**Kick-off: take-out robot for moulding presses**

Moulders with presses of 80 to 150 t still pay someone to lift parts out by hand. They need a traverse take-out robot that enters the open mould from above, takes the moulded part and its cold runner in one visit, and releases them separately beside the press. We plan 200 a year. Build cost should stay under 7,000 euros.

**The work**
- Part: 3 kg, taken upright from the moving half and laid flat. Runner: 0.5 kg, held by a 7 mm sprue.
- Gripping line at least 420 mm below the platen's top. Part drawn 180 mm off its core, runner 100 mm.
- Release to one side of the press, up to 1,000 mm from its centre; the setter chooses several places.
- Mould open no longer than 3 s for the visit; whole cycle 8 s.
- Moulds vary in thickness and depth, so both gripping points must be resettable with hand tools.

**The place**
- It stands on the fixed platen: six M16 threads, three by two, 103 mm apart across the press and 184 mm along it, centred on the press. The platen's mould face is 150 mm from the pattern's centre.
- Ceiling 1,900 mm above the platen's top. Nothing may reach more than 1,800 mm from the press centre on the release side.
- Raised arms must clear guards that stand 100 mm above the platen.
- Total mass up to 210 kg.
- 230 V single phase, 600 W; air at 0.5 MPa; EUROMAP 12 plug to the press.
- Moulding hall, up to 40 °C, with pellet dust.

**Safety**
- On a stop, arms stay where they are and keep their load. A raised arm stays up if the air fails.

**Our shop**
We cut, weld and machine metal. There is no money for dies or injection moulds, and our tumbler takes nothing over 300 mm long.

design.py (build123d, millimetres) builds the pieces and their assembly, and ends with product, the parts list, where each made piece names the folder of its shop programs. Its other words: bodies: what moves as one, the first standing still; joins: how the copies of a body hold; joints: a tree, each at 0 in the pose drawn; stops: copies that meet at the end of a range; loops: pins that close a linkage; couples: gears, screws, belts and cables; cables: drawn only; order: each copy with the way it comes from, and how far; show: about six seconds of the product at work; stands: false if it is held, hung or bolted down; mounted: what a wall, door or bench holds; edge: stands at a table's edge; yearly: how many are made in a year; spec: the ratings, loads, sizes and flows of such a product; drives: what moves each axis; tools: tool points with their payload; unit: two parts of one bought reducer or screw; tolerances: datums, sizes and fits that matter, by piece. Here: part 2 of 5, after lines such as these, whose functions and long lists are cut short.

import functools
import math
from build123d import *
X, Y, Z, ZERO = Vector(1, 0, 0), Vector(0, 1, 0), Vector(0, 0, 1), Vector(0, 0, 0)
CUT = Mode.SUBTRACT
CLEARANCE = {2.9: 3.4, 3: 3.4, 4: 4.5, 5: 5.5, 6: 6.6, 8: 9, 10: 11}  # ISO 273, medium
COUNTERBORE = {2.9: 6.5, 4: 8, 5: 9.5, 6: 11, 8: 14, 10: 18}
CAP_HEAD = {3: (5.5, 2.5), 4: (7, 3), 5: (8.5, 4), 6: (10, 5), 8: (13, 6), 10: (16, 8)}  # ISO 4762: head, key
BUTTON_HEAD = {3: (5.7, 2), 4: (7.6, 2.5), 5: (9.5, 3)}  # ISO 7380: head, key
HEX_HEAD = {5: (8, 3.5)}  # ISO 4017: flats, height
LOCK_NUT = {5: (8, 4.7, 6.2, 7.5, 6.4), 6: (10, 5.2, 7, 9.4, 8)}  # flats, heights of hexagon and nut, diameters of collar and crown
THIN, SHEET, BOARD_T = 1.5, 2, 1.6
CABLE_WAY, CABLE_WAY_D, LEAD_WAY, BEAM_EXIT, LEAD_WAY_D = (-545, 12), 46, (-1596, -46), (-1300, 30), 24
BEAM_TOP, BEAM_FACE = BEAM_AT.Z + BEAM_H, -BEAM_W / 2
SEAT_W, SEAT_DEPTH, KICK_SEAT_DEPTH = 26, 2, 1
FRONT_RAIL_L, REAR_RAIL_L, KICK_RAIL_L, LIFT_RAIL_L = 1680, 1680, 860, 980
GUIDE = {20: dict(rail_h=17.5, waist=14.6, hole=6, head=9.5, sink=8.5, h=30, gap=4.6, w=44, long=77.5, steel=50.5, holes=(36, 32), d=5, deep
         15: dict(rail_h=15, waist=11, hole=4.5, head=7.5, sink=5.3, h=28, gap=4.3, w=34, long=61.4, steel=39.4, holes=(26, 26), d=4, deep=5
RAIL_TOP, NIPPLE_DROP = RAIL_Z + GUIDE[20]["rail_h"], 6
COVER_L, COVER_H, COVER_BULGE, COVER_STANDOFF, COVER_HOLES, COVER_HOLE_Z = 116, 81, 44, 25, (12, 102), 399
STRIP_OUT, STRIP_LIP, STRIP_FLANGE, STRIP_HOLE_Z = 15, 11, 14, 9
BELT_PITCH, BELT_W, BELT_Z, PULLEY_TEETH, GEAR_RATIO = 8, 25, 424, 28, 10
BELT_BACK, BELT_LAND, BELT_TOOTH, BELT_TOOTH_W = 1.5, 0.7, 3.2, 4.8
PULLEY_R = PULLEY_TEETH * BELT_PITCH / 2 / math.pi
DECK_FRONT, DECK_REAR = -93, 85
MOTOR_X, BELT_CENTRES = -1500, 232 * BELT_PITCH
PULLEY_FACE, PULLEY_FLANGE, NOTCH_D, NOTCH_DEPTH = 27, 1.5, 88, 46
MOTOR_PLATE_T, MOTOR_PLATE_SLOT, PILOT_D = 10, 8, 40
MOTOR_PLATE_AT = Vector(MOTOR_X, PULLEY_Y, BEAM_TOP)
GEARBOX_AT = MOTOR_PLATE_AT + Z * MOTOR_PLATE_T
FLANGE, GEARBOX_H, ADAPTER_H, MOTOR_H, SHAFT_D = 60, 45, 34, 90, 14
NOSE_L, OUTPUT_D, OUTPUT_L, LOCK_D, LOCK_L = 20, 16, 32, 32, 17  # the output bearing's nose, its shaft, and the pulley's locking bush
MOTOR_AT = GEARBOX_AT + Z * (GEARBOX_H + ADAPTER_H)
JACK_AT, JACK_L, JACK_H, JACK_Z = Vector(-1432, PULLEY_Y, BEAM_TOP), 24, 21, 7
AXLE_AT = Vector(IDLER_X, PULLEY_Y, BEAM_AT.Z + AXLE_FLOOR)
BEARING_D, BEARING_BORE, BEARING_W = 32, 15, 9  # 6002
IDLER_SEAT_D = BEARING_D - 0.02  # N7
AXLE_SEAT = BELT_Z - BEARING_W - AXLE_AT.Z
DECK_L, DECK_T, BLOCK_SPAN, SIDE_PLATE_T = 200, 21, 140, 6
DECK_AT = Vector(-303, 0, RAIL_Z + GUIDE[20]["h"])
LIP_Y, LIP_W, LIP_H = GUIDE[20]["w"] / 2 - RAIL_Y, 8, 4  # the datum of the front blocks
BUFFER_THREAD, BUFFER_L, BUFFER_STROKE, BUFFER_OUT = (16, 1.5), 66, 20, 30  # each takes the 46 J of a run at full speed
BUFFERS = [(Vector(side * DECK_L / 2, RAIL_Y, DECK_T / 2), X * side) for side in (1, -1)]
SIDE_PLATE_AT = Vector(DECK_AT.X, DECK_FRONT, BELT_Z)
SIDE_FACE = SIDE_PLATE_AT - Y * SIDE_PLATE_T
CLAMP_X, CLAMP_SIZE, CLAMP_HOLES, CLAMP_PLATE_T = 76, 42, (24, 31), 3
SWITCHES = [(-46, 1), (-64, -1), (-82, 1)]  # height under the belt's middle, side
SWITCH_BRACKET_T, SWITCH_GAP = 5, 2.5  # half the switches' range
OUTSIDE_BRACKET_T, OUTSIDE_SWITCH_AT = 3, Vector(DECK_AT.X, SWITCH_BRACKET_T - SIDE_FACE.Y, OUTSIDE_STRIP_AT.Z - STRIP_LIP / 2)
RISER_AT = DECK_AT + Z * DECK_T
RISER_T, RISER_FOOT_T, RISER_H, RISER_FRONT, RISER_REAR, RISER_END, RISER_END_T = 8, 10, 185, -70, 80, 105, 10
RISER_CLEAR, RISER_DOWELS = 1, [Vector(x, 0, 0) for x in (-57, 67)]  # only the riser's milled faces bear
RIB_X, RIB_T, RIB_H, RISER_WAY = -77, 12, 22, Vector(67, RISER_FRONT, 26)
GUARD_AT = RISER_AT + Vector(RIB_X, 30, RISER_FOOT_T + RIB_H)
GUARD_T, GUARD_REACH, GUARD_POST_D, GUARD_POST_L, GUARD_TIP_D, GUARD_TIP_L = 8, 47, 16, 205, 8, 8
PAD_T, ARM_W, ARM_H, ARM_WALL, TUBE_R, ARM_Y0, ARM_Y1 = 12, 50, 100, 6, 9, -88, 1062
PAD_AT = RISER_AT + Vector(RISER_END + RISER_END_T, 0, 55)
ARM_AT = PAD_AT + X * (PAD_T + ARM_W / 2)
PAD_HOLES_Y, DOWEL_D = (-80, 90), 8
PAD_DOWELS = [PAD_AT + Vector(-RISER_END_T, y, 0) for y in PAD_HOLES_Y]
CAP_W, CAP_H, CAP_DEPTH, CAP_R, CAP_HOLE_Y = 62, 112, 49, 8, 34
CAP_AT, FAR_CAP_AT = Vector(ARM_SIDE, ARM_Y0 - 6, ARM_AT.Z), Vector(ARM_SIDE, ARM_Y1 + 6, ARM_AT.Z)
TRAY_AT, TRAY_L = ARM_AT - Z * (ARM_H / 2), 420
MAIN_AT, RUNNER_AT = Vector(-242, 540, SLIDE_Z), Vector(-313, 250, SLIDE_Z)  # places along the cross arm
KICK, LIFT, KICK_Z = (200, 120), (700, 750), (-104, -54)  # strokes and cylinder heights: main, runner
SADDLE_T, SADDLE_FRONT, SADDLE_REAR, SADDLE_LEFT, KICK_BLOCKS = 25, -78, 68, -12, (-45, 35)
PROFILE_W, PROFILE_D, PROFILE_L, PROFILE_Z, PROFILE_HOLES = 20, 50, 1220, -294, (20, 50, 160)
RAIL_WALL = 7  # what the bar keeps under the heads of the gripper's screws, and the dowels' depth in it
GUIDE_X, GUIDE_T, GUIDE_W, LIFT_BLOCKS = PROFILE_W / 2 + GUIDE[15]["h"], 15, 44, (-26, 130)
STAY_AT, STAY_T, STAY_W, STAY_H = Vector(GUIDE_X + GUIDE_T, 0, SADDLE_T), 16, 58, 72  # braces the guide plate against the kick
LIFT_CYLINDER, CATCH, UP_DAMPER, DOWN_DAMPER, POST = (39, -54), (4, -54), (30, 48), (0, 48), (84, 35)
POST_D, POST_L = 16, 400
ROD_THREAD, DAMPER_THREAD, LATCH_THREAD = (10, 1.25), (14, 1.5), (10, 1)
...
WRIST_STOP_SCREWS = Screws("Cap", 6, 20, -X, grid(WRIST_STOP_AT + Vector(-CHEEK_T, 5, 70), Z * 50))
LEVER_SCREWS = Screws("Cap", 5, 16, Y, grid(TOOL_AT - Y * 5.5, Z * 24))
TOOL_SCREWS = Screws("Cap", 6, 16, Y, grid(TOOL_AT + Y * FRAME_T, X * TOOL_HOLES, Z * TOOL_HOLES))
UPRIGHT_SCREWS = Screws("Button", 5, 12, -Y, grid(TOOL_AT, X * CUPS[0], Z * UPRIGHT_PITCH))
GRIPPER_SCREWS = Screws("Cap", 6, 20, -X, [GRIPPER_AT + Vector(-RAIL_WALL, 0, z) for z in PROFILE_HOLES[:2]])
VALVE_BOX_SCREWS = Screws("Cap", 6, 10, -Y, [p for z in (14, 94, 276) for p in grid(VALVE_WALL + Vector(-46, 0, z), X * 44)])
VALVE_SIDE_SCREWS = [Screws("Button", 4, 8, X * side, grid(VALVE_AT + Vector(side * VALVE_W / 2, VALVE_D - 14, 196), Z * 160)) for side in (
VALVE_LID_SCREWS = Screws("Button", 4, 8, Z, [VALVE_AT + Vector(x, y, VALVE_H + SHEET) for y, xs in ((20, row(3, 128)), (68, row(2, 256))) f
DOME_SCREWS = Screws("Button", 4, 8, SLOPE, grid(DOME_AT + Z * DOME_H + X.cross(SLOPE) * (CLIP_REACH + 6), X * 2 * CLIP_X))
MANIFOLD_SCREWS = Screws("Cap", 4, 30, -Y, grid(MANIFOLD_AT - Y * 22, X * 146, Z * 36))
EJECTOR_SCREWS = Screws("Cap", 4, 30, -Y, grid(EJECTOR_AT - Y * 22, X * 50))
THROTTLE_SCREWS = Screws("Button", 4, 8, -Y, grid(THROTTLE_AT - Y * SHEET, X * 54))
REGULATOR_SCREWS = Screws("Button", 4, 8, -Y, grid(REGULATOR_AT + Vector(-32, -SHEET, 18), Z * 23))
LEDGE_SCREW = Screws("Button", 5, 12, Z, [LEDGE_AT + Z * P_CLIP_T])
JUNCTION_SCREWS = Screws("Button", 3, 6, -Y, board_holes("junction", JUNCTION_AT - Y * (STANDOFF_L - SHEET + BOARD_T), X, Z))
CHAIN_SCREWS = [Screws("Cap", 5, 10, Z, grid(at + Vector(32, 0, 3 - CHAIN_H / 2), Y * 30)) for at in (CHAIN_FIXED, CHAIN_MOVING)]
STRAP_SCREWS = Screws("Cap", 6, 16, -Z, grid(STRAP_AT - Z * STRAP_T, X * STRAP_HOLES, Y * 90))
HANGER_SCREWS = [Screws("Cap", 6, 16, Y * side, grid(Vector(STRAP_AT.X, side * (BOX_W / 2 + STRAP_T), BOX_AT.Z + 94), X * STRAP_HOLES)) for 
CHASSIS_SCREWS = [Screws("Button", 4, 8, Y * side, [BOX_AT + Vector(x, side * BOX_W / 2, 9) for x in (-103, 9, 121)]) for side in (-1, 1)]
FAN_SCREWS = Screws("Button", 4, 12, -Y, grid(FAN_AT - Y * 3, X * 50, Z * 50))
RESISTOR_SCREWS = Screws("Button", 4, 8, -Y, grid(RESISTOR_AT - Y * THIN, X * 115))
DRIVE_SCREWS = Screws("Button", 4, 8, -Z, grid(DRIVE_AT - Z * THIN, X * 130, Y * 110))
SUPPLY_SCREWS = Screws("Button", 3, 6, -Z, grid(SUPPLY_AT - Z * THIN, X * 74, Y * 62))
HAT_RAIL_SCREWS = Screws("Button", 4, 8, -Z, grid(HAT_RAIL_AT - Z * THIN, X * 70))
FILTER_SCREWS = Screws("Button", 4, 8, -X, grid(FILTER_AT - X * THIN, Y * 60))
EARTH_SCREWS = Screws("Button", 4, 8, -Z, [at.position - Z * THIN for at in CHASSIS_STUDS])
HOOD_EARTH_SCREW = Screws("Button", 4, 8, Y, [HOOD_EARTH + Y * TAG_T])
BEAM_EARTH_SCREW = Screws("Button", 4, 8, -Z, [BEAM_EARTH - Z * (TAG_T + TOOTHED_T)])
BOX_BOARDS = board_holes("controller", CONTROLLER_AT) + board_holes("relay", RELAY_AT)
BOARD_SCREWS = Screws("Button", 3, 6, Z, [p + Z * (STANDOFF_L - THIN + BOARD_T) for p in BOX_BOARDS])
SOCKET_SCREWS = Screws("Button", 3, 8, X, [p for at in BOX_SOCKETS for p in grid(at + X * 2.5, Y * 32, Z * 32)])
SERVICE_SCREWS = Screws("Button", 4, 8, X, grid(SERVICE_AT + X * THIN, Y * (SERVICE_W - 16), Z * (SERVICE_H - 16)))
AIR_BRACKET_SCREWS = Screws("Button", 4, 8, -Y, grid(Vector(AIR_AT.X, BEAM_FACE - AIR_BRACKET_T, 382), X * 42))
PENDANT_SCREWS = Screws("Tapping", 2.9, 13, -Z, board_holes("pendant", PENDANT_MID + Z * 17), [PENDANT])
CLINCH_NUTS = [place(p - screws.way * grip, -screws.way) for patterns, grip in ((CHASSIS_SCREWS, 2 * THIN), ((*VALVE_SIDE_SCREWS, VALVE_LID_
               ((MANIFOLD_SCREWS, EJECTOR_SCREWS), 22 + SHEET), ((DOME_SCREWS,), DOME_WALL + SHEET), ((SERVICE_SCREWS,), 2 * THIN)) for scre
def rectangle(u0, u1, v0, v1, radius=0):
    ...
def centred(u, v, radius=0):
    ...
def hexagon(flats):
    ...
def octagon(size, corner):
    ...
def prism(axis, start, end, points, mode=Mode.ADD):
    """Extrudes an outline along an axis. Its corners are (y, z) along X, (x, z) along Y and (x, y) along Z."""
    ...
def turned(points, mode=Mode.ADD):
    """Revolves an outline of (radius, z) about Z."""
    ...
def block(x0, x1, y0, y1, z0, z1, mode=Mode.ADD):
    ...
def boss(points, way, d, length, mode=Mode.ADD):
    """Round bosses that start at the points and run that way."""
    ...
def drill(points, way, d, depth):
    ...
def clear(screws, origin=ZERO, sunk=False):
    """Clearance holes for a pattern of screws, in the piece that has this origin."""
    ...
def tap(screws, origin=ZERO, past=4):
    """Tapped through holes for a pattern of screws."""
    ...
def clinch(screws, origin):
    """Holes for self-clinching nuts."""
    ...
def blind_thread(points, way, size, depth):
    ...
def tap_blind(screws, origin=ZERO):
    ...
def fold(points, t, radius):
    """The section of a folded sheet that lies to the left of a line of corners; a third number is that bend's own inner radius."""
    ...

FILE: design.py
# ---------------------------------------------------------------- traverse drive

def make_motor_plate():
    with BuildPart() as plate:
        prism(Z, 0, MOTOR_PLATE_T, rectangle(-50, 50, -40, 85, 5))
        Hole(PILOT_D / 2)  # the gearbox's pilot
        clear(GEARBOX_SCREWS, MOTOR_PLATE_AT)
        with BuildSketch():  # slots for tensioning the belt
            with Locations(*[p - GEARBOX_AT for p in MOTOR_PLATE_SCREWS.points]):
                SlotCenterToCenter(MOTOR_PLATE_SLOT, CLEARANCE[MOTOR_PLATE_SCREWS.d])
        extrude(amount=MOTOR_PLATE_T, mode=CUT)
    return plate.part


def make_jack_block():
    with BuildPart() as jack:
        prism(Z, 0, JACK_H, centred(JACK_L, 30, 2))
        clear(JACK_BLOCK_SCREWS, JACK_AT, sunk=True)
        tap(JACK_SCREW, JACK_AT)
    return jack.part


IDLER_R, IDLER_FLANGE_R, IDLER_LIP_R, IDLER_H = round(PULLEY_R - BELT_LAND - BELT_TOOTH, 2), 38, 13.5, PULLEY_FACE + 2 * PULLEY_FLANGE
AXLE_GROOVE, AXLE_GROOVE_D, AXLE_GROOVE_W = AXLE_SEAT + 2 * BEARING_W, 14.3, 1.1  # DIN 471, 15
AXLE_LINE = [(7, AXLE_GROOVE + 4), (BEARING_BORE / 2, AXLE_GROOVE + 3.5), (BEARING_BORE / 2, AXLE_SEAT), (9.5, AXLE_SEAT), (9.5, AXLE_SEAT - 8), (12, AXLE_SEAT - 8), (12, 0)]


def make_idler():
    with BuildPart() as idler:
        face, end, seat = PULLEY_FACE / 2, IDLER_H / 2, IDLER_SEAT_D / 2
        turned([(seat + 0.5, -end), (IDLER_FLANGE_R, -end), (IDLER_FLANGE_R, -face), (IDLER_R, -face), (IDLER_R, face), (IDLER_FLANGE_R, face), (IDLER_FLANGE_R, end),
                (IDLER_LIP_R, end), (IDLER_LIP_R, BEARING_W), (seat, BEARING_W), (seat, 0.5 - end)])
    return idler.part


def make_idler_axle():
    with BuildPart() as axle:
        turned([(0, AXLE_LINE[0][1]), *AXLE_LINE, (0, 0)])
        turned(rectangle(AXLE_GROOVE_D / 2, 9, AXLE_GROOVE, AXLE_GROOVE + AXLE_GROOVE_W), CUT)
        tap_blind(AXLE_SCREW, AXLE_AT)
    return axle.part


# ---------------------------------------------------------------- carriage

def make_deck():
    with BuildPart() as deck:
        prism(Z, 0, DECK_T, rectangle(-DECK_L / 2, DECK_L / 2, DECK_FRONT, DECK_REAR, 2))
        block(-DECK_L / 2, DECK_L / 2, LIP_Y, LIP_Y + LIP_W, -LIP_H, 0)
        clear(DECK_SCREWS, DECK_AT, sunk=True)
        drill(RISER_DOWELS, Z, DOWEL_D, DECK_T)
        tap(RISER_SCREWS, DECK_AT, past=8)
        tap_blind(SIDE_PLATE_SCREWS, DECK_AT)
        tap_blind(OUTSIDE_BRACKET_SCREWS, DECK_AT)
        for at, way in BUFFERS:
            blind_thread([at], -way, BUFFER_THREAD, BUFFER_L + 3)
    return deck.part


def make_side_plate():
    with BuildPart() as plate:
        prism(Y, -SIDE_PLATE_T, 0, rectangle(-DECK_L / 2, DECK_L / 2, -CLAMP_SIZE / 2, RISER_AT.Z - BELT_Z, 3))
        for x in (-50, 8):
            prism(Y, -SIDE_PLATE_T, 0, rectangle(x, x + 42, 15, 51, 3), CUT)
        clear(SIDE_PLATE_SCREWS, SIDE_PLATE_AT)
        clear(CLAMP_SCREWS, SIDE_PLATE_AT)
        tap(SWITCH_BRACKET_SCREWS, SIDE_PLATE_AT)
    return plate.part


BELT_CLAMP_AT = SIDE_PLATE_AT + Y * (BELT_BACK + BELT_LAND)
CLAMP_T, GROOVE_W, GROOVE_DEPTH, GROOVES = 8, 5, 3.4, row(23, BELT_PITCH)


def make_belt_clamp():
    with BuildPart() as clamp:
        prism(Y, 0, CLAMP_T, centred(186, CLAMP_SIZE, 2))
        with Locations(*[(x, 0, 0) for x in GROOVES]):
            Box(GROOVE_W, 2 * GROOVE_DEPTH, CLAMP_SIZE, mode=CUT)
        tap(CLAMP_SCREWS, BELT_CLAMP_AT)
    return clamp.part


def make_clamp_plate():
    with BuildPart() as plate:
        prism(Y, -CLAMP_PLATE_T, 0, centred(CLAMP_SIZE, CLAMP_SIZE, 3))
        drill(grid(ZERO, X * CLAMP_HOLES[0], Z * CLAMP_HOLES[1]), -Y, CLEARANCE[CLAMP_SCREWS.d], CLAMP_PLATE_T)
    return plate.part


def make_switch_bracket():
    with BuildPart() as bracket:
        low = SWITCHES[-1][0] - 8
        prism(Y, -SWITCH_BRACKET_T, 0, [(-50, 12, 2), (-50, -18, 2), (-16, -18, 3), (-6.5, -36, 3), (-6.5, low, 2), (6.5, low, 2), (6.5, -36, 3), (16, -18, 3), (50, -18, 2), (50, 12, 2)])
        clear(SWITCH_BRACKET_SCREWS, SIDE_FACE)
        tap(SWITCH_SCREWS, SIDE_FACE)
    return bracket.part


def make_outside_bracket():
    with BuildPart() as bracket:
        deck, top = DECK_REAR - OUTSIDE_SWITCH_AT.Y, RISER_AT.Z - OUTSIDE_SWITCH_AT.Z
        prism(X, -6.5, 23.5, fold([(deck, top), (deck, 48), (-OUTSIDE_BRACKET_T, 24), (-OUTSIDE_BRACKET_T, -8)], OUTSIDE_BRACKET_T, OUTSIDE_BRACKET_T))
        clear(OUTSIDE_BRACKET_SCREWS, OUTSIDE_SWITCH_AT)
        tap(OUTSIDE_SWITCH_SCREW, OUTSIDE_SWITCH_AT)
    return bracket.part


def make_riser_foot():
    with BuildPart() as foot:
        prism(Z, 0, RISER_FOOT_T, rectangle(-DECK_L / 2, RISER_END, RISER_FRONT + RISER_T, RISER_REAR - RISER_T))
        clear(RISER_SCREWS, RISER_AT)
        drill(RISER_DOWELS, Z, DOWEL_D, RISER_FOOT_T)
    return foot.part


def make_riser_front():
    with BuildPart() as plate:
        prism(Y, RISER_FRONT, RISER_FRONT + RISER_T, [(-DECK_L / 2, RISER_CLEAR), (RISER_END, RISER_CLEAR), (RISER_END, 442, 5), (33, 442, 5), (33, RISER_H), (-47, 20), (-92, 20), (-DECK_L / 2, 12)])
        drill([RISER_WAY], Y, LEAD_WAY_D, RISER_T)  # for the switch leads
        drill([EJECTOR_SCREWS.points[1] - RISER_AT], Y, 12, 40)  # room for a nut of the valve box
        drill([(-10, RISER_FRONT, 42), (17, RISER_FRONT, 22)], Y, 5.5, RISER_T)
        tap(VALVE_BOX_SCREWS, RISER_AT)
    return plate.part


def make_riser_rear():
    with BuildPart() as plate:
        prism(Y, RISER_REAR - RISER_T, RISER_REAR, [(-DECK_L / 2, RISER_CLEAR), (RISER_END, RISER_CLEAR), (RISER_END, RISER_H), (-33, RISER_H), (-33, 72), (-DECK_L / 2, RISER_FOOT_T)])
    return plate.part


def make_riser_end():
    with BuildPart() as plate:
        ears = (PAD_HOLES_Y[0] - 10, PAD_HOLES_Y[1] + 10)
        prism(X, RISER_END, RISER_END + RISER_END_T, [(ears[0], RISER_CLEAR), (ears[1], RISER_CLEAR), (ears[1], 120), (RISER_REAR, 140), (RISER_REAR, RISER_H), (RISER_FRONT, RISER_H), (RISER_FRONT, 140), (ears[0], 130)])
        clear(ARM_SCREWS, RISER_AT)
        drill([PAD_AT - RISER_AT + Y * y for y in PAD_HOLES_Y], -X, DOWEL_D, RISER_END_T)
    return plate.part


def make_riser_top():
    with BuildPart() as plate:
        prism(Z, 0, RISER_T, rectangle(-33, RISER_END + RISER_END_T - RISER_CLEAR, RISER_FRONT + RISER_T, RISER_REAR))
        prism(Z, 0, RISER_T, rectangle(40, 94, -38, 38, 10), CUT)  # for the leads and the key
        tap(CHAIN_SCREWS[1], RISER_AT + Z * RISER_H)
    return plate.part


def make_riser_rib():
    with BuildPart() as rib:
        prism(X, -RIB_T / 2, RIB_T / 2, rectangle(RISER_FRONT + RISER_T - GUARD_AT.Y, RISER_REAR - RISER_T - GUARD_AT.Y, -RIB_H, 0))
        tap_blind(GUARD_SCREWS, GUARD_AT)
    return rib.part


def make_guard_foot():
    with BuildPart() as foot:
        prism(Y, -40, 38, fold([(-GUARD_REACH, 50), (-GUARD_REACH, 0), (40, 0)], GUARD_T, 10))
        clear(GUARD_SCREWS, GUARD_AT)
    return foot.part


def make_guard_post():
    with BuildPart() as post:  # keeps the chain's upper run off the arms
        turned([(0, 0), (GUARD_POST_D / 2, 0), (GUARD_POST_D / 2, GUARD_POST_L - GUARD_TIP_L), (GUARD_TIP_D / 2, GUARD_POST_L), (0, GUARD_POST_L)])
    return post.part


def make_arm_pad():
    with BuildPart() as pad:
        prism(X, 0, PAD_T, rectangle(PAD_HOLES_Y[0] - 10, PAD_HOLES_Y[1] + 10, -ARM_H / 2, ARM_H / 2, 3))
        tap(ARM_SCREWS, PAD_AT)
        drill([Y * y for y in PAD_HOLES_Y], X, DOWEL_D, PAD_T)
    return pad.part


def make_cross_arm():
    with BuildPart() as arm:
        prism(Y, ARM_Y0, ARM_Y1, centred(ARM_W, ARM_H, TUBE_R))
        prism(Y, ARM_Y0, ARM_Y1, centred(ARM_W - 2 * ARM_WALL, ARM_H - 2 * ARM_WALL, TUBE_R - ARM_WALL), CUT)
        with BuildSketch(Plane.XY.offset(ARM_H / 2)):  # rail seat
            with Locations(KICK_SEAT):
                SlotCenterToCenter(KICK_RAIL_L, SEAT_W, rotation=90)
        extrude(amount=-KICK_SEAT_DEPTH, mode=CUT)
        for screws in (KICK_RAIL_SCREWS, CAP_SCREWS, TRAY_SCREWS):
            tap(screws, ARM_AT)
        drill([at - ARM_AT + Vector(0, (k + 0.5) * MOUNT_PITCH, MOUNT_RISE) for at in MOUNTS for k in range(-2, 12)], -X, MOUNT_SCREWS.d, ARM_WALL + 2)  # rows for moving the brackets
        drill([p - ARM_AT for p in (*ARM_SCREWS.points, *PAD_DOWELS)], X, CLEARANCE[ARM_SCREWS.d], RISER_END_T + PAD_T + TUBE_R)  # the pad's drills, tap and reamer run out here
    return arm.part


def make_arm_cap():
    with BuildPart() as cap:
        prism(X, THIN - CAP_W, THIN, fold([(CAP_DEPTH, CAP_H / 2), (0, CAP_H / 2), (0, -CAP_H / 2), (CAP_DEPTH, -CAP_H / 2)], THIN, CAP_R - THIN))
    return cap.part


def make_arm_cap_cheek():
    with BuildPart() as cheek:
        half = CAP_H / 2 - THIN
        prism(X, 0, THIN, [(CAP_DEPTH, half), (THIN, half, CAP_R - THIN), (THIN, -half, CAP_R - THIN), (CAP_DEPTH, -half)])
        clear(CAP_SCREWS, CAP_AT)
    return cheek.part


def make_hose_tray():
    with BuildPart() as tray:
        prism(Y, 0, TRAY_L, fold([(-14, -SHEET), (137, -SHEET), (137, 16)], SHEET, SHEET))
        clear(TRAY_SCREWS, TRAY_AT)
    return tray.part


# ---------------------------------------------------------------- kick slides and arms

def kick_mount(reach):
    prism(Z, -MOUNT_H / 2, MOUNT_H / 2, [(0, -30), (MOUNT_FOOT, -30, 2), (MOUNT_FOOT, -MOUNT_T / 2, 6.5), (reach, -MOUNT_T / 2, 2),
                                         (reach, MOUNT_T / 2, 2), (MOUNT_FOOT, MOUNT_T / 2, 6.5), (MOUNT_FOOT, 30, 2), (0, 30)])
    drill(grid(Z * MOUNT_RISE, Y * MOUNT_PITCH), X, CLEARANCE[MOUNT_SCREWS.d], MOUNT_FOOT)
    drill([(MOUNT_DAMPER, -MOUNT_T / 2, 0)], Y, DAMPER_THREAD[0], MOUNT_T)


def make_cylinder_bracket():
    with BuildPart() as bracket:
        kick_mount(MOUNT_CYLINDER + 20)
        drill([(MOUNT_CYLINDER, -MOUNT_T / 2, 0)], Y, CYLINDER[25]["nose"][0] + NOSE_PLAY, MOUNT_T)
    return bracket.part


def make_stop_bracket():
    with BuildPart() as bracket:
        kick_mount(MOUNT_DAMPER + 16)
    return bracket.part


def saddle(at, bore):
    rail = X * (at.X - ARM_AT.X)
    right, notch, wide = 38 - rail.X, GUIDE_X + GUIDE_T, GUIDE_W / 2 + 7
    prism(Z, 0, SADDLE_T, [(SADDLE_LEFT, SADDLE_FRONT, 4), (right, SADDLE_FRONT, 4), (right, SADDLE_REAR, 2), (SADDLE_LEFT, SADDLE_REAR, 4),
                           (SADDLE_LEFT, wide, 4), (notch, wide, 6.5), (notch, -wide, 6.5), (SADDLE_LEFT, -wide, 4)])
    clear(SADDLE_SCREWS, rail, sunk=True)
    tap_blind(LUG_SCREWS, rail)
    tap_blind(P_CLIP_SCREW, rail)
    tap_blind(GUIDE_SCREWS)
    clear(STAY_FOOT_SCREWS)
    drill([LIFT_CYLINDER], Z, CYLINDER[bore]["nose"][0] + NOSE_PLAY, SADDLE_T)
    drill([LIFT_CYLINDER], Z, NUT_WELL_D, NUT_WELL)
    drill([UP_DAMPER, DOWN_DAMPER], Z, DAMPER_THREAD[0], SADDLE_T)
    drill([CATCH], Z, CATCH_D + 3, SADDLE_T)
    drill([(SADDLE_LEFT, CATCH[1], SADDLE_T / 2)], X, LATCH_THREAD[0], CATCH[0] - SADDLE_LEFT)


def make_main_saddle():
    with BuildPart() as plate:
        saddle(MAIN_AT, 25)
        clear(POST_SCREW, sunk=True)
        tap_blind(HOSE_GUIDE_SCREWS)
    return plate.part


def make_runner_saddle():
    with BuildPart() as plate:
        saddle(RUNNER_AT, 25)
    return plate.part


def kick_lug(z):
    with BuildPart() as lug:
        wall, rod = ARM_W / 2 + 16, ARM_W / 2 + MOUNT_CYLINDER
        prism(Y, 0, LUG_T, [(-36, 0, 2), (wall, 0, 7), (wall, z - 14, 4), (rod + 14, z - 14, 8), (rod + 14, z + 14, 8), (wall + 14, SADDLE_T, 8), (-36, SADDLE_T, 2)])
        clear(LUG_SCREWS, Y * SADDLE_REAR)
        drill([(rod, 0, z)], Y, ROD_THREAD[0], LUG_T)
    return lug.part


def make_main_lug():
    return kick_lug(KICK_Z[0])


def make_runner_lug():
    return kick_lug(KICK_Z[1])


def make_guide_plate():
    with BuildPart() as plate:
        prism(X, 0, GUIDE_T, rectangle(-GUIDE_W / 2, GUIDE_W / 2, LIFT_BLOCKS[0] - 24, LIFT_BLOCKS[1] + 24, 3))
        for screws in (GUIDE_SCREWS, STAY_SCREWS, LIFT_BLOCK_SCREWS):
            clear(screws, X * GUIDE_X, sunk=True)
    return plate.part

def make_guide_stay():
    with BuildPart() as stay:
        prism(X, 0, STAY_T, rectangle(-STAY_W / 2, STAY_W / 2, 0, STAY_H, 1))
        tap(STAY_SCREWS, STAY_AT)
        tap_blind(STAY_FOOT_SCREWS, STAY_AT)
    return stay.part


def make_arm_profile():
    with BuildPart() as profile:  # plain flat bar
        prism(Z, 0, PROFILE_L, centred(PROFILE_W, PROFILE_D, 1))
        tap_blind(LIFT_RAIL_SCREWS, Z * PROFILE_Z)
        clear(BRACKET_SCREWS, Z * PROFILE_Z)
        drill([p + Vector(RAIL_WALL, 0, -PROFILE_Z) for p in BRACKET_DOWELS], -X, DOWEL_D, PROFILE_W)
        settings = [p + Z * (DOWN_TIP + max(LIFT) - PROFILE_Z - k * DOG_STEP) for p in DOG_SCREWS.points[1::2] for k in range(6)]  # the stop dog's places
        drill(settings, X, CLEARANCE[DOG_SCREWS.d], DOG_T + PROFILE_W / 2)
        drill(settings, X, DOG_SCREWS.d, DOG_T + PROFILE_W)
        for screws in (MAST_BRACKET_SCREWS, ARM_CLIP_SCREWS):
            drill([p - Z * PROFILE_Z for p in screws.points], X, CLEARANCE[screws.d], PROFILE_W / 2)
            tap(screws, Z * PROFILE_Z)
        drill([(-PROFILE_W / 2, 0, z) for z in PROFILE_HOLES], X, CLEARANCE[CHEEK_SCREWS.d], PROFILE_W)
        drill([(-PROFILE_W / 2, 0, z) for z in PROFILE_HOLES[:2]], X, COUNTERBORE[GRIPPER_SCREWS.d], PROFILE_W - RAIL_WALL)  # for the heads of the gripper's screws
    return profile.part


def make_rod_bracket():
    with BuildPart() as bracket:
        prism(Z, -BRACKET_T, 0, [(-8, -66, 4), (54, -66, 8), (54, 58, 8), (PROFILE_W / 2, 58, 4), (PROFILE_W / 2, -34, 7), (-8, -34, 4)])
        tap_blind(BRACKET_SCREWS, Z * BRACKET_Z)
        drill([p - Z * BRACKET_Z for p in BRACKET_DOWELS], X, DOWEL_D, 60)
        drill([LIFT_CYLINDER], -Z, ROD_THREAD[0], BRACKET_T)
        drill([CATCH], -Z, CATCH_STUD_D, BRACKET_T)
        drill([X * (GUIDE_X - NIPPLE_DROP)], -Z, 12, BRACKET_T)  # the grease gun reaches the lower block through it
    return bracket.part


CATCH_NECK = SADDLE_T / 2 - BRACKET_Z + 3.5
CATCH_D, CATCH_NECK_D, CATCH_NECK_L, CATCH_HEAD, CATCH_CONE, CATCH_TIP_D, CATCH_STUD_D, CATCH_THREAD = 12, 6, 9, 11, 9, 3, 8, 15


def make_catch_stud():
    with BuildPart() as catch:  # its cone pushes the latch pin aside on the way up
        r, neck, stud, top = CATCH_D / 2, CATCH_NECK_D / 2, CATCH_STUD_D / 2, CATCH_NECK + CATCH_HEAD
        turned([(0, -CATCH_THREAD), (stud - 1, -CATCH_THREAD), (stud, 1 - CATCH_THREAD), (stud, -3), (stud - 1, -3), (stud - 1, 0), (r, 0), (r, CATCH_NECK - CATCH_NECK_L),
                (neck, CATCH_NECK - CATCH_NECK_L), (neck, CATCH_NECK), (r, CATCH_NECK), (r, top - CATCH_CONE), (CATCH_TIP_D / 2, top), (0, top)])
        drill([(-r, 0, 20)], X, 4, CATCH_D)  # for a tommy bar
    return catch.part


def make_stop_dog():
    with BuildPart() as dog:
        w, d = PROFILE_W / 2, PROFILE_D / 2
        prism(Z, 0, DOG_H, [(-w - DOG_T, -d, 2), (-w, -d, 1), (-w, d + 9, 8.5), (8, d + 9, 2), (8, 56, 4), (-w - DOG_T, 56, 12)])
        clear(DOG_SCREWS)
    return dog.part


def make_hose_post():
    with BuildPart() as post:
        boss([ZERO], Z, POST_D, POST_L)
        tap_blind(POST_SCREW, Vector(*POST, SADDLE_T))
    return post.part


def make_hose_guide():
    with BuildPart() as guide:
        edge, knee, top = -154, HOSE_GUIDE_KNEE, HOSE_GUIDE_H
        flat = edge + HOSE_GUIDE_T + HOSE_GUIDE_R + 2
        prism(Y, 0, HOSE_GUIDE_T, [(0, 0, 3), (54, 0, 3), (54, 47, 20), (-68, 330, 20), (-68, 420, 3), (-105, 420, 10), (-128, knee + 6, 20), (-128, top, 3),
                                   (flat, top), (flat, knee - 8), (-117, 410, 20), (-100, 325, 20), (0, 50, 20)])
        prism(Z, knee, top, fold([(flat, HOSE_GUIDE_T), (edge, HOSE_GUIDE_T), (edge, -40)], HOSE_GUIDE_T, HOSE_GUIDE_R))
        clear(HOSE_GUIDE_SCREWS, Y * SADDLE_REAR)
    return guide.part


def make_hose_guide_rib():
    with BuildPart() as rib:  # stands on edge behind the guide
        foot, knee = GUIDE_RIB_FOOT, GUIDE_RIB_KNEE
        prism(Y, HOSE_GUIDE_T, HOSE_GUIDE_T + 35, fold([(foot.X, 0), (foot.X, foot.Z), (knee.X, knee.Z), (knee.X, HOSE_GUIDE_H - 60)], GUIDE_RIB_T, 6))
        tap(RIB_CLIP_SCREWS, Y * SADDLE_REAR)
    return rib.part


def make_mast_chain_tab():
    with BuildPart() as tab:  # carries the chain's anchor on the hose guide
        prism(X, MAST_H / 2, MAST_H / 2 + MAST_TAB_T, [(SADDLE_REAR - MAST_FIXED.Y, -MAST_END_L), (SADDLE_REAR - MAST_FIXED.Y, -14), (-MAST_W / 2, -14, 3), (-MAST_W / 2, -MAST_END_L, 3)])
        tap(MAST_SCREWS[0], MAST_FIXED)
    return tab.part


def make_mast_chain_bracket():
    with BuildPart() as bracket:  # carries the chain's driver on the arm, and passes through the saddle's notch
        face, seat, z = -PROFILE_W / 2, MAST_MOVING.X + MAST_H / 2 + MAST_BRACKET_T, MAST_MOVING.Z - MAST_END_HOLE
        prism(Z, z - MAST_BRACKET_H / 2, z + MAST_BRACKET_H / 2, fold([(face, -PROFILE_D / 2), (face, 28), (seat, 28), (seat, MAST_MOVING.Y + MAST_W / 2)], MAST_BRACKET_T, MAST_BRACKET_T))
        clear(MAST_BRACKET_SCREWS)
        tap(MAST_SCREWS[1])
    return bracket.part


# ---------------------------------------------------------------- wrist, cup frame and gripper

def make_wrist_cheek():
    with BuildPart() as cheek:
        d = PROFILE_D / 2
        prism(X, 0, CHEEK_T, [(d, EYE.Z + 10, 4), (EYE.Y - 10, EYE.Z + 10, 9), (EYE.Y - 10, EYE.Z - 10, 9), (-d, EYE.Z - 10, 7), (-d, PIVOT.Z + 35, 20), (PIVOT.Y - 14, PIVOT.Z + 6, 14),
                              (PIVOT.Y - 14, PIVOT.Z - 14, 14), (PIVOT.Y + 12, PIVOT.Z - 14, 14), (d, 0, 20)])
        drill([Z * z for z in PROFILE_HOLES], X, CLEARANCE[CHEEK_SCREWS.d], CHEEK_T)
        drill([PIVOT], X, BUSH_D, CHEEK_T)
        drill([EYE], X, EYE_D, CHEEK_T)
        clear(WRIST_STOP_SCREWS, WRIST_AT + X * (PROFILE_W / 2))
    return cheek.part


WRIST_STOPS = [(Vector(WRIST_STOP_T / 2, STRIKER_R, 0), Z), (Vector(WRIST_STOP_T / 2, 0, -STRIKER_R), -Y)]  # the striker at each end of the swing, and the way to its damper


def make_wrist_stop():
    with BuildPart() as stop:
        near, far, end = WRIST_STOP_IN, WRIST_STOP_OUT, STRIKER_R + 8
        prism(X, 0, WRIST_STOP_T, [(end, near, 2), (end, far, 2), (14, far, 7), (14, 104, 4), (-4, 104, 4), (-far, near, 20), (-far, -end, 2), (-near, -end, 2), (-near, near, 10)])
        tap(WRIST_STOP_SCREWS, WRIST_STOP_AT)
        for at, way in WRIST_STOPS:
            drill([at], way, WRIST_DAMPER_THREAD[0], far)
    return stop.part


BUSH_FLANGE, BUSH_FLANGE_D, BUSH_PRESS, PIN_PLAY, PIN_LEAD = (PROFILE_W - LEVER_T) / 2 - 0.3, 22, 0.04, 0.07, 0.8


def make_wrist_bush():
    with BuildPart() as bush:
        r = (BUSH_D + BUSH_PRESS) / 2
        turned([(PIN_D / 2, -BUSH_FLANGE), (BUSH_FLANGE_D / 2, -BUSH_FLANGE), (BUSH_FLANGE_D / 2, 0), (r, 0), (r, CHEEK_T - 0.8), (r - 0.3, CHEEK_T), (PIN_D / 2, CHEEK_T)])
    return bush.part


def make_wrist_pin():
    with BuildPart() as pin:
        Cylinder((PIN_D - PIN_PLAY) / 2, PIN_L)
        chamfer(pin.edges().filter_by(GeomType.CIRCLE), PIN_LEAD)
    return pin.part


def make_wrist_lever():
    with BuildPart() as lever:
        prism(X, -LEVER_T / 2, LEVER_T / 2, [(LEVER_L, -20), (LEVER_L, 20), (20, 20, 10), (-4, 13, 12), (CRANK.Y - 14, CRANK.Z, 9), (CRANK.Y, CRANK.Z - 14, 9), (-5, -20, 7)])
        drill([X * (-LEVER_T / 2)], X, PIN_D, LEVER_T)
        drill([CRANK - X * (LEVER_T / 2)], X, CRANK_D, LEVER_T)
        drill([(-LEVER_T / 2, STRIKER_R, 0)], X, STRIKER_SEAT_D, LEVER_T)
        drill([ZERO], -Z, 5, 20)  # M5 set screw
        tap_blind(LEVER_SCREWS, PIVOT_AT)
    return lever.part


def make_tool_plate():
    with BuildPart() as plate:
        prism(Y, -TOOL_T, 0, centred(TOOL_SIZE, TOOL_SIZE, 4))
        clear(LEVER_SCREWS, TOOL_AT, sunk=True)
        tap(TOOL_SCREWS, TOOL_AT)
    return plate.part


def make_cup_bar():
    with BuildPart() as bar:
        with BuildSketch(Plane.XZ):
            RectangleRounded(CUPS[0] + 32, 40, 4)
            RectangleRounded(TOOL_SIZE, TOOL_SIZE, 4)
            with GridLocations(CUPS[0] - 22, UPRIGHT_PITCH, 2, 2):
                SlotCenterToCenter(34, CLEARANCE[UPRIGHT_SCREWS.d], mode=CUT)
        extrude(amount=-FRAME_T)
        clear(TOOL_SCREWS, TOOL_AT)
        drill([ZERO], Y, TEE_THREAD, FRAME_T)  # for the vacuum tee
    return bar.part


def make_cup_upright():
    with BuildPart() as upright:
        prism(Y, 0, FRAME_T, centred(24, CUPS[1] + 24, 4))
        drill(grid(ZERO, Z * UPRIGHT_PITCH), Y, UPRIGHT_SCREWS.d, FRAME_T)
        drill(grid(ZERO, Z * CUPS[1]), Y, CUP_THREAD, FRAME_T)
    return upright.part


def make_gripper_frame():
    with BuildPart() as frame:  # the jaws close across the sprue; their mouth is open both ways along the kick
        low, throat = GRIP_Z - 15, GRIP_Z + 24
        prism(Y, -GRIPPER_T / 2, GRIPPER_T / 2, [(0, 62, 1), (0, low, 1), (GRIP_LEG, low, 1), (GRIP_LEG, throat, 7), (JAW_X, throat, 7), (JAW_X, low, 1), (JAW_X + 12, low, 6),
                                                 (JAW_X + 12, throat + 14, 10), (15, throat + 14, 10), (15, 62, 4)])
        tap(GRIPPER_SCREWS, GRIPPER_AT)
        drill([Z * GRIP_Z], X, CYLINDER[16]["nose"][0] + NOSE_PLAY, GRIP_LEG)
    return frame.part


def make_gripper_pad():
    with BuildPart() as pad:
        turned([(0, 0), (PAD_D / 2 - 0.5, 0), (PAD_D / 2, 0.5), (PAD_D / 2, PAD_L), (0, PAD_L)])
        blind_thread([ZERO], Z, CYLINDER[16]["thread"][0], PAD_THREAD_L)
    return pad.part


# ---------------------------------------------------------------- valve box

def make_valve_box_front():
    with BuildPart() as front:
        w = VALVE_W / 2
        prism(Z, 0, VALVE_H, fold([(-w, VALVE_D), (-w, 0), (w, 0), (w, VALVE_D)], SHEET, SHEET))
        prism(Y, 0, VALVE_D, [(w, VALVE_WAIST), (79, VALVE_WAIST, 24), (79, 47, 6), (63, 47, 6), (63, 8, 7), (127, 8, 7), (127, 34, 5), (w - 5, 34), (w - 5, 0), (w, 0)], CUT)  # round the gauge
        prism(Y, 0, SHEET, [(-54, VALVE_WAIST - 3), (-54, 74, 2), (-29, 74, 2), (-29, 14, 34), (41, 14, 34), (41, VALVE_WAIST - 3, 26)], CUT)  # hand hole
        prism(Y, 0, SHEET, rectangle(-94, -71, 56, VALVE_WAIST - 3, 3), CUT)  # for the speed screws
        prism(Y, 0, SHEET, rectangle(-110, 110, VALVE_WAIST + 14, 250, 10), CUT)  # behind the dome
        for screws in (*VALVE_SIDE_SCREWS, THROTTLE_SCREWS, REGULATOR_SCREWS):
            clear(screws, VALVE_AT)
    return front.part


def make_valve_box_back():
    with BuildPart() as back:
        w = VALVE_W / 2 - SHEET
        prism(Z, VALVE_WAIST + 4, VALVE_H - 8, fold([(w, VALVE_D - 22), (w, VALVE_D), (-w, VALVE_D), (-w, VALVE_D - 22)], SHEET, SHEET))
        prism(X, 6 - w, w - 6, fold([(VALVE_D, 0), (VALVE_D, VALVE_H), (10, VALVE_H)], SHEET, SHEET))
        block(-8, w, 0, VALVE_D, 0, VALVE_WAIST + 4, CUT)  # the lines come in from below
        x, _, z = LEDGE_AT - VALVE_AT
        prism(X, x - LEDGE_W / 2, x + LEDGE_W / 2, fold([(VALVE_D + LEDGE_L, z), (VALVE_D, z), (VALVE_D, VALVE_H / 2)], SHEET, SHEET))
        clear(LEDGE_SCREW, VALVE_AT)
        for screws in (*VALVE_SIDE_SCREWS, VALVE_LID_SCREWS, MANIFOLD_SCREWS, EJECTOR_SCREWS):
            clinch(screws, VALVE_AT)
        clear(VALVE_BOX_SCREWS, VALVE_AT)
        drill(board_holes("junction", JUNCTION_AT - VALVE_AT, X, Z), Y, STANDOFF_D, SHEET)
        drill([LID_GLAND], -Z, GLAND_HOLE, 2 * SHEET)
    return back.part


def make_valve_box_lid():
    with BuildPart() as lid:
        prism(Z, 0, SHEET, rectangle(-VALVE_W / 2 - 1, VALVE_W / 2 + 1, -5, VALVE_D + 20, 3))
        clear(VALVE_LID_SCREWS, VALVE_AT + Z * VALVE_H)
        drill([LID_GLAND - Z * VALVE_H], -Z, GLAND_HOLE, SHEET)
    return lid.part


def dome_body(inset, skirt=0):
    """The dome as a solid, its faces moved in by inset: drafted sides and a top that slopes at 45 degrees."""
    with BuildPart() as body:
        deep, w, top = DOME_DEPTH - inset, DOME_W / 2 - inset, DOME_H - inset * math.sqrt(2)
        lean = deep * math.tan(math.radians(DOME_DRAFT))
        prism(X, -w - lean, w + lean, [(deep, inset - lean), (-deep, inset + lean), (-deep, top - deep), (deep, top + deep)])
        prism(Z, -deep, top + deep, [(-w - lean, deep), (lean - w, -deep), (w - lean, -deep), (w + lean, deep)], Mode.INTERSECT)
        fillet([e for e in body.edges() if abs(e.center().Y) < 1], 16 - inset)
        fillet(body.faces().sort_by(Axis.Y)[0].edges(), 11 - inset)
        split(bisect_by=Plane.XZ.offset(-skirt))
    return body.part


def make_dome():
    with BuildPart() as dome:
        add(dome_body(0))
        add(dome_body(DOME_WALL), mode=CUT)
        split(bisect_by=Plane.XY.offset(DOME_H - 1.2), keep=Keep.BOTTOM)
        split(bisect_by=Plane.XZ.offset(0.2), keep=Keep.TOP)  # the trimmed rim stays clear of the box's paint
        clear(DOME_SCREWS, DOME_AT)
    return dome.part


def make_dome_clip():
    with BuildPart() as clip:  # its origin is where the dome's inner slope meets the box
        reach = (CLIP_REACH + 12) / math.sqrt(2)
        prism(X, -10, 10, fold([(0, -40), (0, 0), (-reach, -reach)], SHEET, SHEET))
        clinch(DOME_SCREWS, CLIPS[0])
    return clip.part


CLIPS = grid(DOME_AT + Z * (DOME_H - DOME_WALL * math.sqrt(2)), X * 2 * CLIP_X)


# ---------------------------------------------------------------- control box, boards and pendant

def make_box_strap():
    with BuildPart() as strap:
        out = -BOX_W / 2 - STRAP_T
        prism(X, -STRAP_W / 2, STRAP_W / 2, fold([(-34, 0), (-75, 0), (-75, -STRAP_DROP), (out, -STRAP_DROP), (out, BOX_AT.Z + 82 - STRAP_AT.Z)], STRAP_T, STRAP_R))
        clear(STRAP_SCREWS, STRAP_AT)
        clear(HANGER_SCREWS[0], STRAP_AT)
    return strap.part


def make_box_hood():
    with BuildPart() as hood:
        w = BOX_W / 2
        prism(X, -BOX_L / 2, BOX_L / 2, fold([(w, 0), (w, BOX_H), (-w, BOX_H), (-w, 0)], THIN, THIN))
        drill([(x - 50, -w, 88) for x in row(6, 19.5)], Y, 11, BOX_W)  # vents
        drill([FAN_AT - BOX_AT], Y, 56, THIN)
        for screws in (*HANGER_SCREWS, *CHASSIS_SCREWS, FAN_SCREWS, RESISTOR_SCREWS, HOOD_EARTH_SCREW):
            clear(screws, BOX_AT)
    return hood.part


def make_box_chassis():
    with BuildPart() as chassis:
        a, b, relief = BOX_L / 2, BOX_W / 2 - THIN, 2 * THIN + 1
        prism(Y, relief - b, b - relief, fold([(-a, BOX_H - THIN - 0.5), (-a, 0), (a, 0), (a, BOX_H - THIN - 0.5)], THIN, THIN))
        prism(X, relief - a, a - relief, fold([(-b, 16), (-b, 0), (b, 0), (b, 16)], THIN, THIN))
        for screws in (DRIVE_SCREWS, SUPPLY_SCREWS, HAT_RAIL_SCREWS, FILTER_SCREWS, EARTH_SCREWS, SOCKET_SCREWS):
            clear(screws, BOX_AT)
        for screws in (*CHASSIS_SCREWS, SERVICE_SCREWS):
            clinch(screws, BOX_AT)
        prism(X, a - THIN, a, [(y, z + SERVICE_AT.Z - BOX_AT.Z, r) for y, z, r in centred(SERVICE_W - 36, SERVICE_H - 12, 5)], CUT)  # a hand reaches the breaker and the plugs through it
        drill([p - BOX_AT for p in BOX_BOARDS], -Z, STANDOFF_D, THIN)
        for at, way in BOX_GLANDS:
            drill([at - BOX_AT], -way, GLAND_HOLE, THIN)
        drill([ISOLATOR_AT - BOX_AT], X, 22.5, THIN)  # IEC 60947 mounting hole
        drill([at - BOX_AT for at in BOX_SOCKETS], -X, 29, THIN)
    return chassis.part


def make_service_lid():
    with BuildPart() as lid:
        prism(X, 0, THIN, centred(SERVICE_W, SERVICE_H, 3))
        clear(SERVICE_SCREWS, SERVICE_AT)
    return lid.part


def board(name):
    with BuildPart() as laminate:
        prism(Z, 0, BOARD_T, centred(*BOARDS[name]))
        drill(board_holes(name), Z, BOARD_HOLE, BOARD_T)
    return laminate.part


def make_controller_board():
    return board("controller")


def make_relay_board():
    return board("relay")


def make_junction_board():
    return board("junction")


def make_pendant_board():
    return board("pendant")


def pendant_line(inset=0):
    lobe, left, near, far = PENDANT_LOBE - inset, PENDANT_LOBE - PENDANT_L + inset, PENDANT_MID.Y - PENDANT_W / 2 + inset, PENDANT_MID.Y + PENDANT_W / 2 - inset
    return [(lobe, -lobe, lobe), (lobe, far, 12 - inset), (left, far, 12 - inset), (left, near, 12 - inset), (-lobe, near, 6 + inset), (-lobe, -lobe, lobe)]


def cord_jaw(wall):
    """One jaw of the cord grip, from a shell's wall to the cable; the shells' screws close the jaws."""
    x, y, z = GROMMET_AT + Y * 5
    block(x - 8, x + 8, y, y + 4, wall, z + math.copysign(0.3, wall - z))
    drill([(x, y, z)], Y, 5.2, 4)


def make_pendant_base():
    with BuildPart() as shell:
        prism(Z, 0, PENDANT_SPLIT, pendant_line())
        chamfer(shell.edges().group_by(Axis.Z)[0], PENDANT_EDGE)
        prism(Z, PENDANT_WALL, PENDANT_SPLIT, pendant_line(PENDANT_WALL), CUT)
        boss(board_holes("pendant", PENDANT_MID + Z * PENDANT_WALL), Z, 10, PENDANT_SPLIT - BOARD_T - PENDANT_WALL)
        boss([at + Z * PENDANT_WALL for at in BOARD_POSTS], Z, 5, PENDANT_SPLIT - BOARD_T - PENDANT_WALL - 0.1)
        clear(PENDANT_SCREWS, sunk=True)
        drill([GROMMET_AT], Y, 10, PENDANT_WALL)
        prism(Y, GROMMET_AT.Y, GROMMET_AT.Y + 1.2, rectangle(-82, -67, 12.5, 17.5, 2.4), CUT)  # recess in the near side
        cord_jaw(PENDANT_WALL)
    return shell.part


def make_pendant_top():
    with BuildPart() as shell:
        under = PENDANT_H - PENDANT_WALL
        prism(Z, PENDANT_SPLIT, PENDANT_H, pendant_line())
        fillet(shell.edges().group_by(Axis.Z)[-1], 3)
        prism(Z, PENDANT_SPLIT - 2, PENDANT_SPLIT, pendant_line(PENDANT_WALL + 0.3))  # lip that enters the base
        prism(Z, PENDANT_SPLIT - 2, under, pendant_line(PENDANT_WALL + 1.8), CUT)
        boss(board_holes("pendant", PENDANT_MID + Z * PENDANT_SPLIT), Z, 7, under - PENDANT_SPLIT)
        drill(board_holes("pendant", PENDANT_MID + Z * PENDANT_SPLIT), Z, 2.3, 10)
        boss([at + Z * under for at in BOARD_POSTS], -Z, 5, under - PENDANT_SPLIT - 0.1)
        block(DISPLAY_AT.X - 24, DISPLAY_AT.X + 24, DISPLAY_AT.Y - 33, DISPLAY_AT.Y + 33, under, PENDANT_H, CUT)
        block(KEYPAD_AT.X + 58, KEYPAD_AT.X + 61, KEYPAD_AT.Y - 22, KEYPAD_AT.Y + 22, under, PENDANT_H, CUT)  # for the keypad's tail
        cord_jaw(under)
        drill([Z * under], Z, 16.2, PENDANT_WALL)  # IEC 60947 mounting hole
    return shell.part


# ---------------------------------------------------------------- bought parts

@functools.cache
def make_screw(kind, d, length):
    with BuildPart() as screw:
        tip = [(0, -length), (d / 2 - 0.4, -length), (d / 2, 0.4 - length), (d / 2, 0)]
        if kind == "Hex":
            turned([*tip, (0, 0)])
            prism(Z, 0, HEX_HEAD[d][1], hexagon(HEX_HEAD[d][0]))
        else:
            head, key = CAP_HEAD[d] if kind == "Cap" else BUTTON_HEAD[d] if kind == "Button" else (5.5, 2)
            high = d if kind == "Cap" else 0.55 * d if kind == "Button" else 2.4
            crown = [(head / 2, 0.9 * high), (0.45 * head, high)] if kind == "Cap" else [(head / 2, 0.15 * high), (0.45 * head, 0.4 * high), (0.22 * head, high)]
            turned([*tip, (head / 2, 0), *crown, (0, high)])
            prism(Z, 0.45 * high, high, hexagon(key), CUT)
    return screw.part

def screws(kind, d, length):
    return [at * make_screw(kind, d, length) for at in Screws.places[kind, d, length]]


def make_set_screw(length):
    with BuildPart() as screw:
        turned([(0, -length), (1.75, -length), (2.5, 0.75 - length), (2.5, 0), (0, 0)])
        prism(Z, -3, 0, hexagon(2.5), CUT)
    return screw.part


def make_nut(d, flats, high):
    with BuildPart() as nut:
        prism(Z, 0, high, hexagon(flats))
        Hole(d / 2)
    return nut.part


def make_nose_nut(bore):
    return make_nut(CYLINDER[bore]["nose"][0], *CYLINDER[bore]["nut"])


def make_lock_nut(d=6):
    flats, body, high, collar, crown = LOCK_NUT[d]
    with BuildPart() as nut:
        prism(Z, 0, body, hexagon(flats))
        turned([(0, body), (collar / 2, body), (crown / 2, high), (0, high)])
        Hole(d / 2)
    return nut.part


def make_ring(bore, outside, high, edge=0):
    with BuildPart() as ring:
        turned(rectangle(bore / 2, outside / 2, 0, high))
        if edge:
            chamfer(ring.edges().filter_by(GeomType.CIRCLE), edge)
    return ring.part


def make_clip(bore, outside, high, gap):
    with BuildPart() as clip:
        turned(rectangle(bore / 2, outside / 2, 0, high))
        block(0, outside, -gap / 2, gap / 2, 0, high, CUT)
    return clip.part


def make_dowel(d=DOWEL_D, length=20):
    with BuildPart() as pin:
        boss([ZERO], Z, d, length)
        chamfer(pin.edges().filter_by(GeomType.CIRCLE), 0.6)
    return pin.part


def make_cover_standoff():
    with BuildPart() as standoff:
        prism(Z, 0, COVER_STANDOFF, hexagon(7))
        boss([ZERO], -Z, 4, 8)
        drill([Z * COVER_STANDOFF], -Z, 4, 9)
    return standoff.part


def rail_section(size, play=0):
    w, n, h = size / 2 + play, GUIDE[size]["waist"] / 2 + play, GUIDE[size]["rail_h"]
    half = [(w, -play), (w, h * 0.45), (n, h * 0.58), (n, h * 0.68), (w, h * 0.8), (w, h * 0.95 + play), (w - h * 0.05, h + play)]
    return half + [(-y, z) for y, z in half[::-1]]


def make_rail(size, length):
    with BuildPart() as rail:
        guide = GUIDE[size]
        prism(X, -length / 2, length / 2, rail_section(size))
        with Locations(*[(x, 0, guide["rail_h"]) for x in rail_holes(length)]):
            CounterBoreHole(guide["hole"] / 2, guide["head"] / 2, guide["sink"])
    return rail.part


def block_holes(size):
    return grid(Z * GUIDE[size]["h"], X * GUIDE[size]["holes"][0], Y * GUIDE[size]["holes"][1])


def make_rail_block(size):
    with BuildPart() as carriage:
        guide = GUIDE[size]
        block(-guide["steel"] / 2, guide["steel"] / 2, -guide["w"] / 2, guide["w"] / 2, guide["gap"], guide["h"])
        block(-guide["long"] / 2, guide["long"] / 2, 0.6 - guide["w"] / 2, guide["w"] / 2 - 0.6, guide["gap"], guide["h"] - 1.3)  # end caps with wipers
        boss([(guide["long"] / 2, 0, guide["h"] - NIPPLE_DROP)], X, size / 3, 3)  # grease nipple, funnel type DIN 3405
        prism(X, -guide["long"] / 2, guide["long"] / 2, rail_section(size, 0.1), CUT)
        drill(block_holes(size), -Z, guide["d"], guide["deep"])
    return carriage.part


def make_gearbox_case():
    with BuildPart() as case:
        prism(Z, 0, GEARBOX_H, octagon(FLANGE, 6))
        boss([ZERO], -Z, PILOT_D - 0.03, NOSE_L)
        turned([(0, -NOSE_L), (OUTPUT_D / 2 + 0.05, -NOSE_L), (OUTPUT_D / 2 + 0.05, 20), (20.1, 20), (20.1, GEARBOX_H), (0, GEARBOX_H)], CUT)
        tap(GEARBOX_SCREWS, GEARBOX_AT)
    return case.part


def make_gearbox_adapter():
    with BuildPart() as adapter:
        prism(Z, 0, 14, octagon(FLANGE + 2, 6))
        boss([ZERO], Z, 54, ADAPTER_H)
        prism(Z, 20, ADAPTER_H, octagon(FLANGE + 2, 4))
        drill([ZERO], Z, 30.1, ADAPTER_H)
        drill([Z * 10], Z, 38, ADAPTER_H)
        drill([HUB_SCREW.points[0] - MOTOR_AT + Z * ADAPTER_H], Y, 8, FLANGE)  # for the hub screw
        drill([Z * ADAPTER_H], -Z, 50, 3.5)
        tap(MOTOR_SCREWS, MOTOR_AT - Z * ADAPTER_H, past=2)
    return adapter.part


def make_gearbox_input():
    with BuildPart() as hub:  # slit clamping hub for the motor shaft
        turned(rectangle(SHAFT_D / 2, 15, 0.5 - ADAPTER_H, -4.5))
        block(0, 15, -0.75, 0.75, -ADAPTER_H, 0, CUT)
        seat = [HUB_SCREW.points[0] - MOTOR_AT]
        drill(seat, Y, 7.4, 10)
        drill(seat, -Y, CLEARANCE[HUB_SCREW.d], 5)
        tap(HUB_SCREW, MOTOR_AT, past=8)
    return hub.part


def make_gearbox_output():
    with BuildPart() as shaft:
        r, end = OUTPUT_D / 2, -NOSE_L - OUTPUT_L
        turned([(0, end), (r - 0.5, end), (r, end + 0.5), (r, 20.05), (20, 20.05), (20, GEARBOX_H - 0.05), (0, GEARBOX_H - 0.05)])
    return shaft.part


def make_locking_bush():
    with BuildPart() as bush:  # two slit cones that four screws draw together, drawn as one
        turned(rectangle(OUTPUT_D / 2, LOCK_D / 2, -LOCK_L / 2, LOCK_L / 2))
        block(0, LOCK_D, -0.75, 0.75, -LOCK_L, LOCK_L, CUT)
        boss(grid(Z * (-LOCK_L / 2), X * 17, Y * 17), -Z, CAP_HEAD[4][0], 4)
    return bush.part


def make_motor_stator():
    with BuildPart() as motor:
        prism(Z, 0, MOTOR_H, octagon(FLANGE, 3))
        with Locations(*grid(Z * 7, X * FLANGE, Y * FLANGE)):  # corner flutes for the screws
            Box(20, 20, MOTOR_H, align=(Align.CENTER, Align.CENTER, Align.MIN), mode=CUT)
        boss([ZERO], -Z, 49.97, 3)
        turned([(0, -3), (7.05, -3), (7.05, 15), (15.5, 15), (15.5, MOTOR_H), (0, MOTOR_H)], CUT)
        clear(MOTOR_SCREWS, MOTOR_AT)
        boss([(-FLANGE / 2, 0, 72)], -X, 14, 8)  # power lead
    return motor.part


def make_motor_rotor():
    with BuildPart() as rotor:
        turned([(0, -30), (SHAFT_D / 2, -30), (SHAFT_D / 2, 15.05), (15, 15.05), (15, MOTOR_H - 0.05), (0, MOTOR_H - 0.05)])
    return rotor.part


def make_motor_encoder():
    with BuildPart() as cap:
        prism(Z, 0, 19, octagon(FLANGE - 1, 15))
        chamfer(cap.edges().group_by(Axis.Z)[-1], 1.5)
        boss([(1 - FLANGE / 2, 0, 9)], -X, 12, 9)  # encoder lead
    return cap.part


def make_drive_pulley():
    with BuildPart() as pulley:
        r, face, end = PULLEY_R - BELT_LAND, PULLEY_FACE / 2, IDLER_H / 2
        turned([(LOCK_D / 2, -end), (39, -end), (39, -face), (r, -face), (r, face), (39, face), (39, end), (LOCK_D / 2, end)])
        with PolarLocations(r, PULLEY_TEETH):
            Box(2 * GROOVE_DEPTH, 5.2, PULLEY_FACE, mode=CUT)
    return pulley.part


def belt_point(along, out):
    """The point so far along the belt from the drive pulley's front, and so far outside the pitch line."""
    half = BELT_CENTRES + math.pi * PULLEY_R
    lap, along = divmod(along % (2 * half), half)
    turn = max(along - BELT_CENTRES, 0) / PULLEY_R
    x, y = min(along, BELT_CENTRES) + (PULLEY_R + out) * math.sin(turn), -(PULLEY_R + out) * math.cos(turn)
    return (BELT_CENTRES - x, -y) if lap else (x, y)


BELT_PHASE = (DECK_AT.X - MOTOR_X) % BELT_PITCH


def make_belt():
    with BuildPart() as belt:  # its two ends meet between the clamps
        tooth = [(-BELT_TOOTH_W / 2, -BELT_LAND + 0.04), (-1.2, -BELT_LAND - BELT_TOOTH + 0.02), (1.2, -BELT_LAND - BELT_TOOTH + 0.02), (BELT_TOOTH_W / 2, -BELT_LAND + 0.04)]
        teeth = [(*belt_point(BELT_PHASE + k * BELT_PITCH + u, out), -BELT_W / 2) for k in range(2 * BELT_CENTRES // BELT_PITCH + PULLEY_TEETH) for u, out in tooth]
        with BuildSketch(Plane.XY.offset(-BELT_W / 2), mode=Mode.PRIVATE) as back:
            with Locations((BELT_CENTRES / 2, 0)):
                SlotCenterToCenter(BELT_CENTRES, 2 * (PULLEY_R + BELT_BACK))
        extrude(Face(back.sketch.face().outer_wire(), [Wire.make_polygon(teeth)]), amount=BELT_W, dir=Z, clean=False)
    return belt.part


def make_buffer():
    with BuildPart() as buffer:  # its plunger moves only in an overrun, and is drawn fast
        r, cap = BUFFER_THREAD[0] / 2, 4 + BUFFER_STROKE
        turned([(0, -BUFFER_L), (r - 1, -BUFFER_L), (r, 1 - BUFFER_L), (r, 0), (2.5, 0), (2.5, cap), (6, cap), (6, BUFFER_OUT, 1), (0, BUFFER_OUT)])
        prism(Z, 0, 4, hexagon(17))
    return buffer.part


def make_proximity_switch():
    with BuildPart() as switch:
        block(-6, 7, -6, 0, -7, 7)
        prism(Y, -11, BEAM_FACE - STRIP_OUT - SWITCH_GAP - SIDE_FACE.Y + SWITCH_BRACKET_T, rectangle(7, 24, -8, 8, 1.5))
        drill([ZERO], -Y, CLEARANCE[3], 6)
    return switch.part


def chain_cheeks(x, outer, reach, w, r):
    """A pair of side plates round the pivot at x: the outer pair has the holes, the inner pair the pins."""
    for side in (-1, 1):
        a, b = (w - 3, w) if outer else (w - 6, w - 3.2)
        nose = x - math.copysign(r, reach)
        prism(Y, side * a, side * b, [(x + reach, -r), (x + reach, r), (nose, r, r), (nose, -r, r)])
        boss([(x, side * (w - 3.2), 0)], Y * side, 6.2 if outer else 6, 3.2, CUT if outer else Mode.ADD)


def make_chain_link(pitch, wide, high):
    with BuildPart() as link:  # its stops against bending back and past its radius are left off
        w, r = wide / 2, high / 2
        block(r + 0.5, pitch - r - 0.5, -w, w, -r, r)
        block(r - 2, pitch - r + 2, 6.2 - w, w - 6.2, -r, r)  # cross bars
        block(0, pitch, 6 - w, w - 6, 3 - r, r - 3, CUT)
        chain_cheeks(0, True, pitch / 2, w, r)
        chain_cheeks(pitch, False, -pitch / 2, w, r)
    return link.part
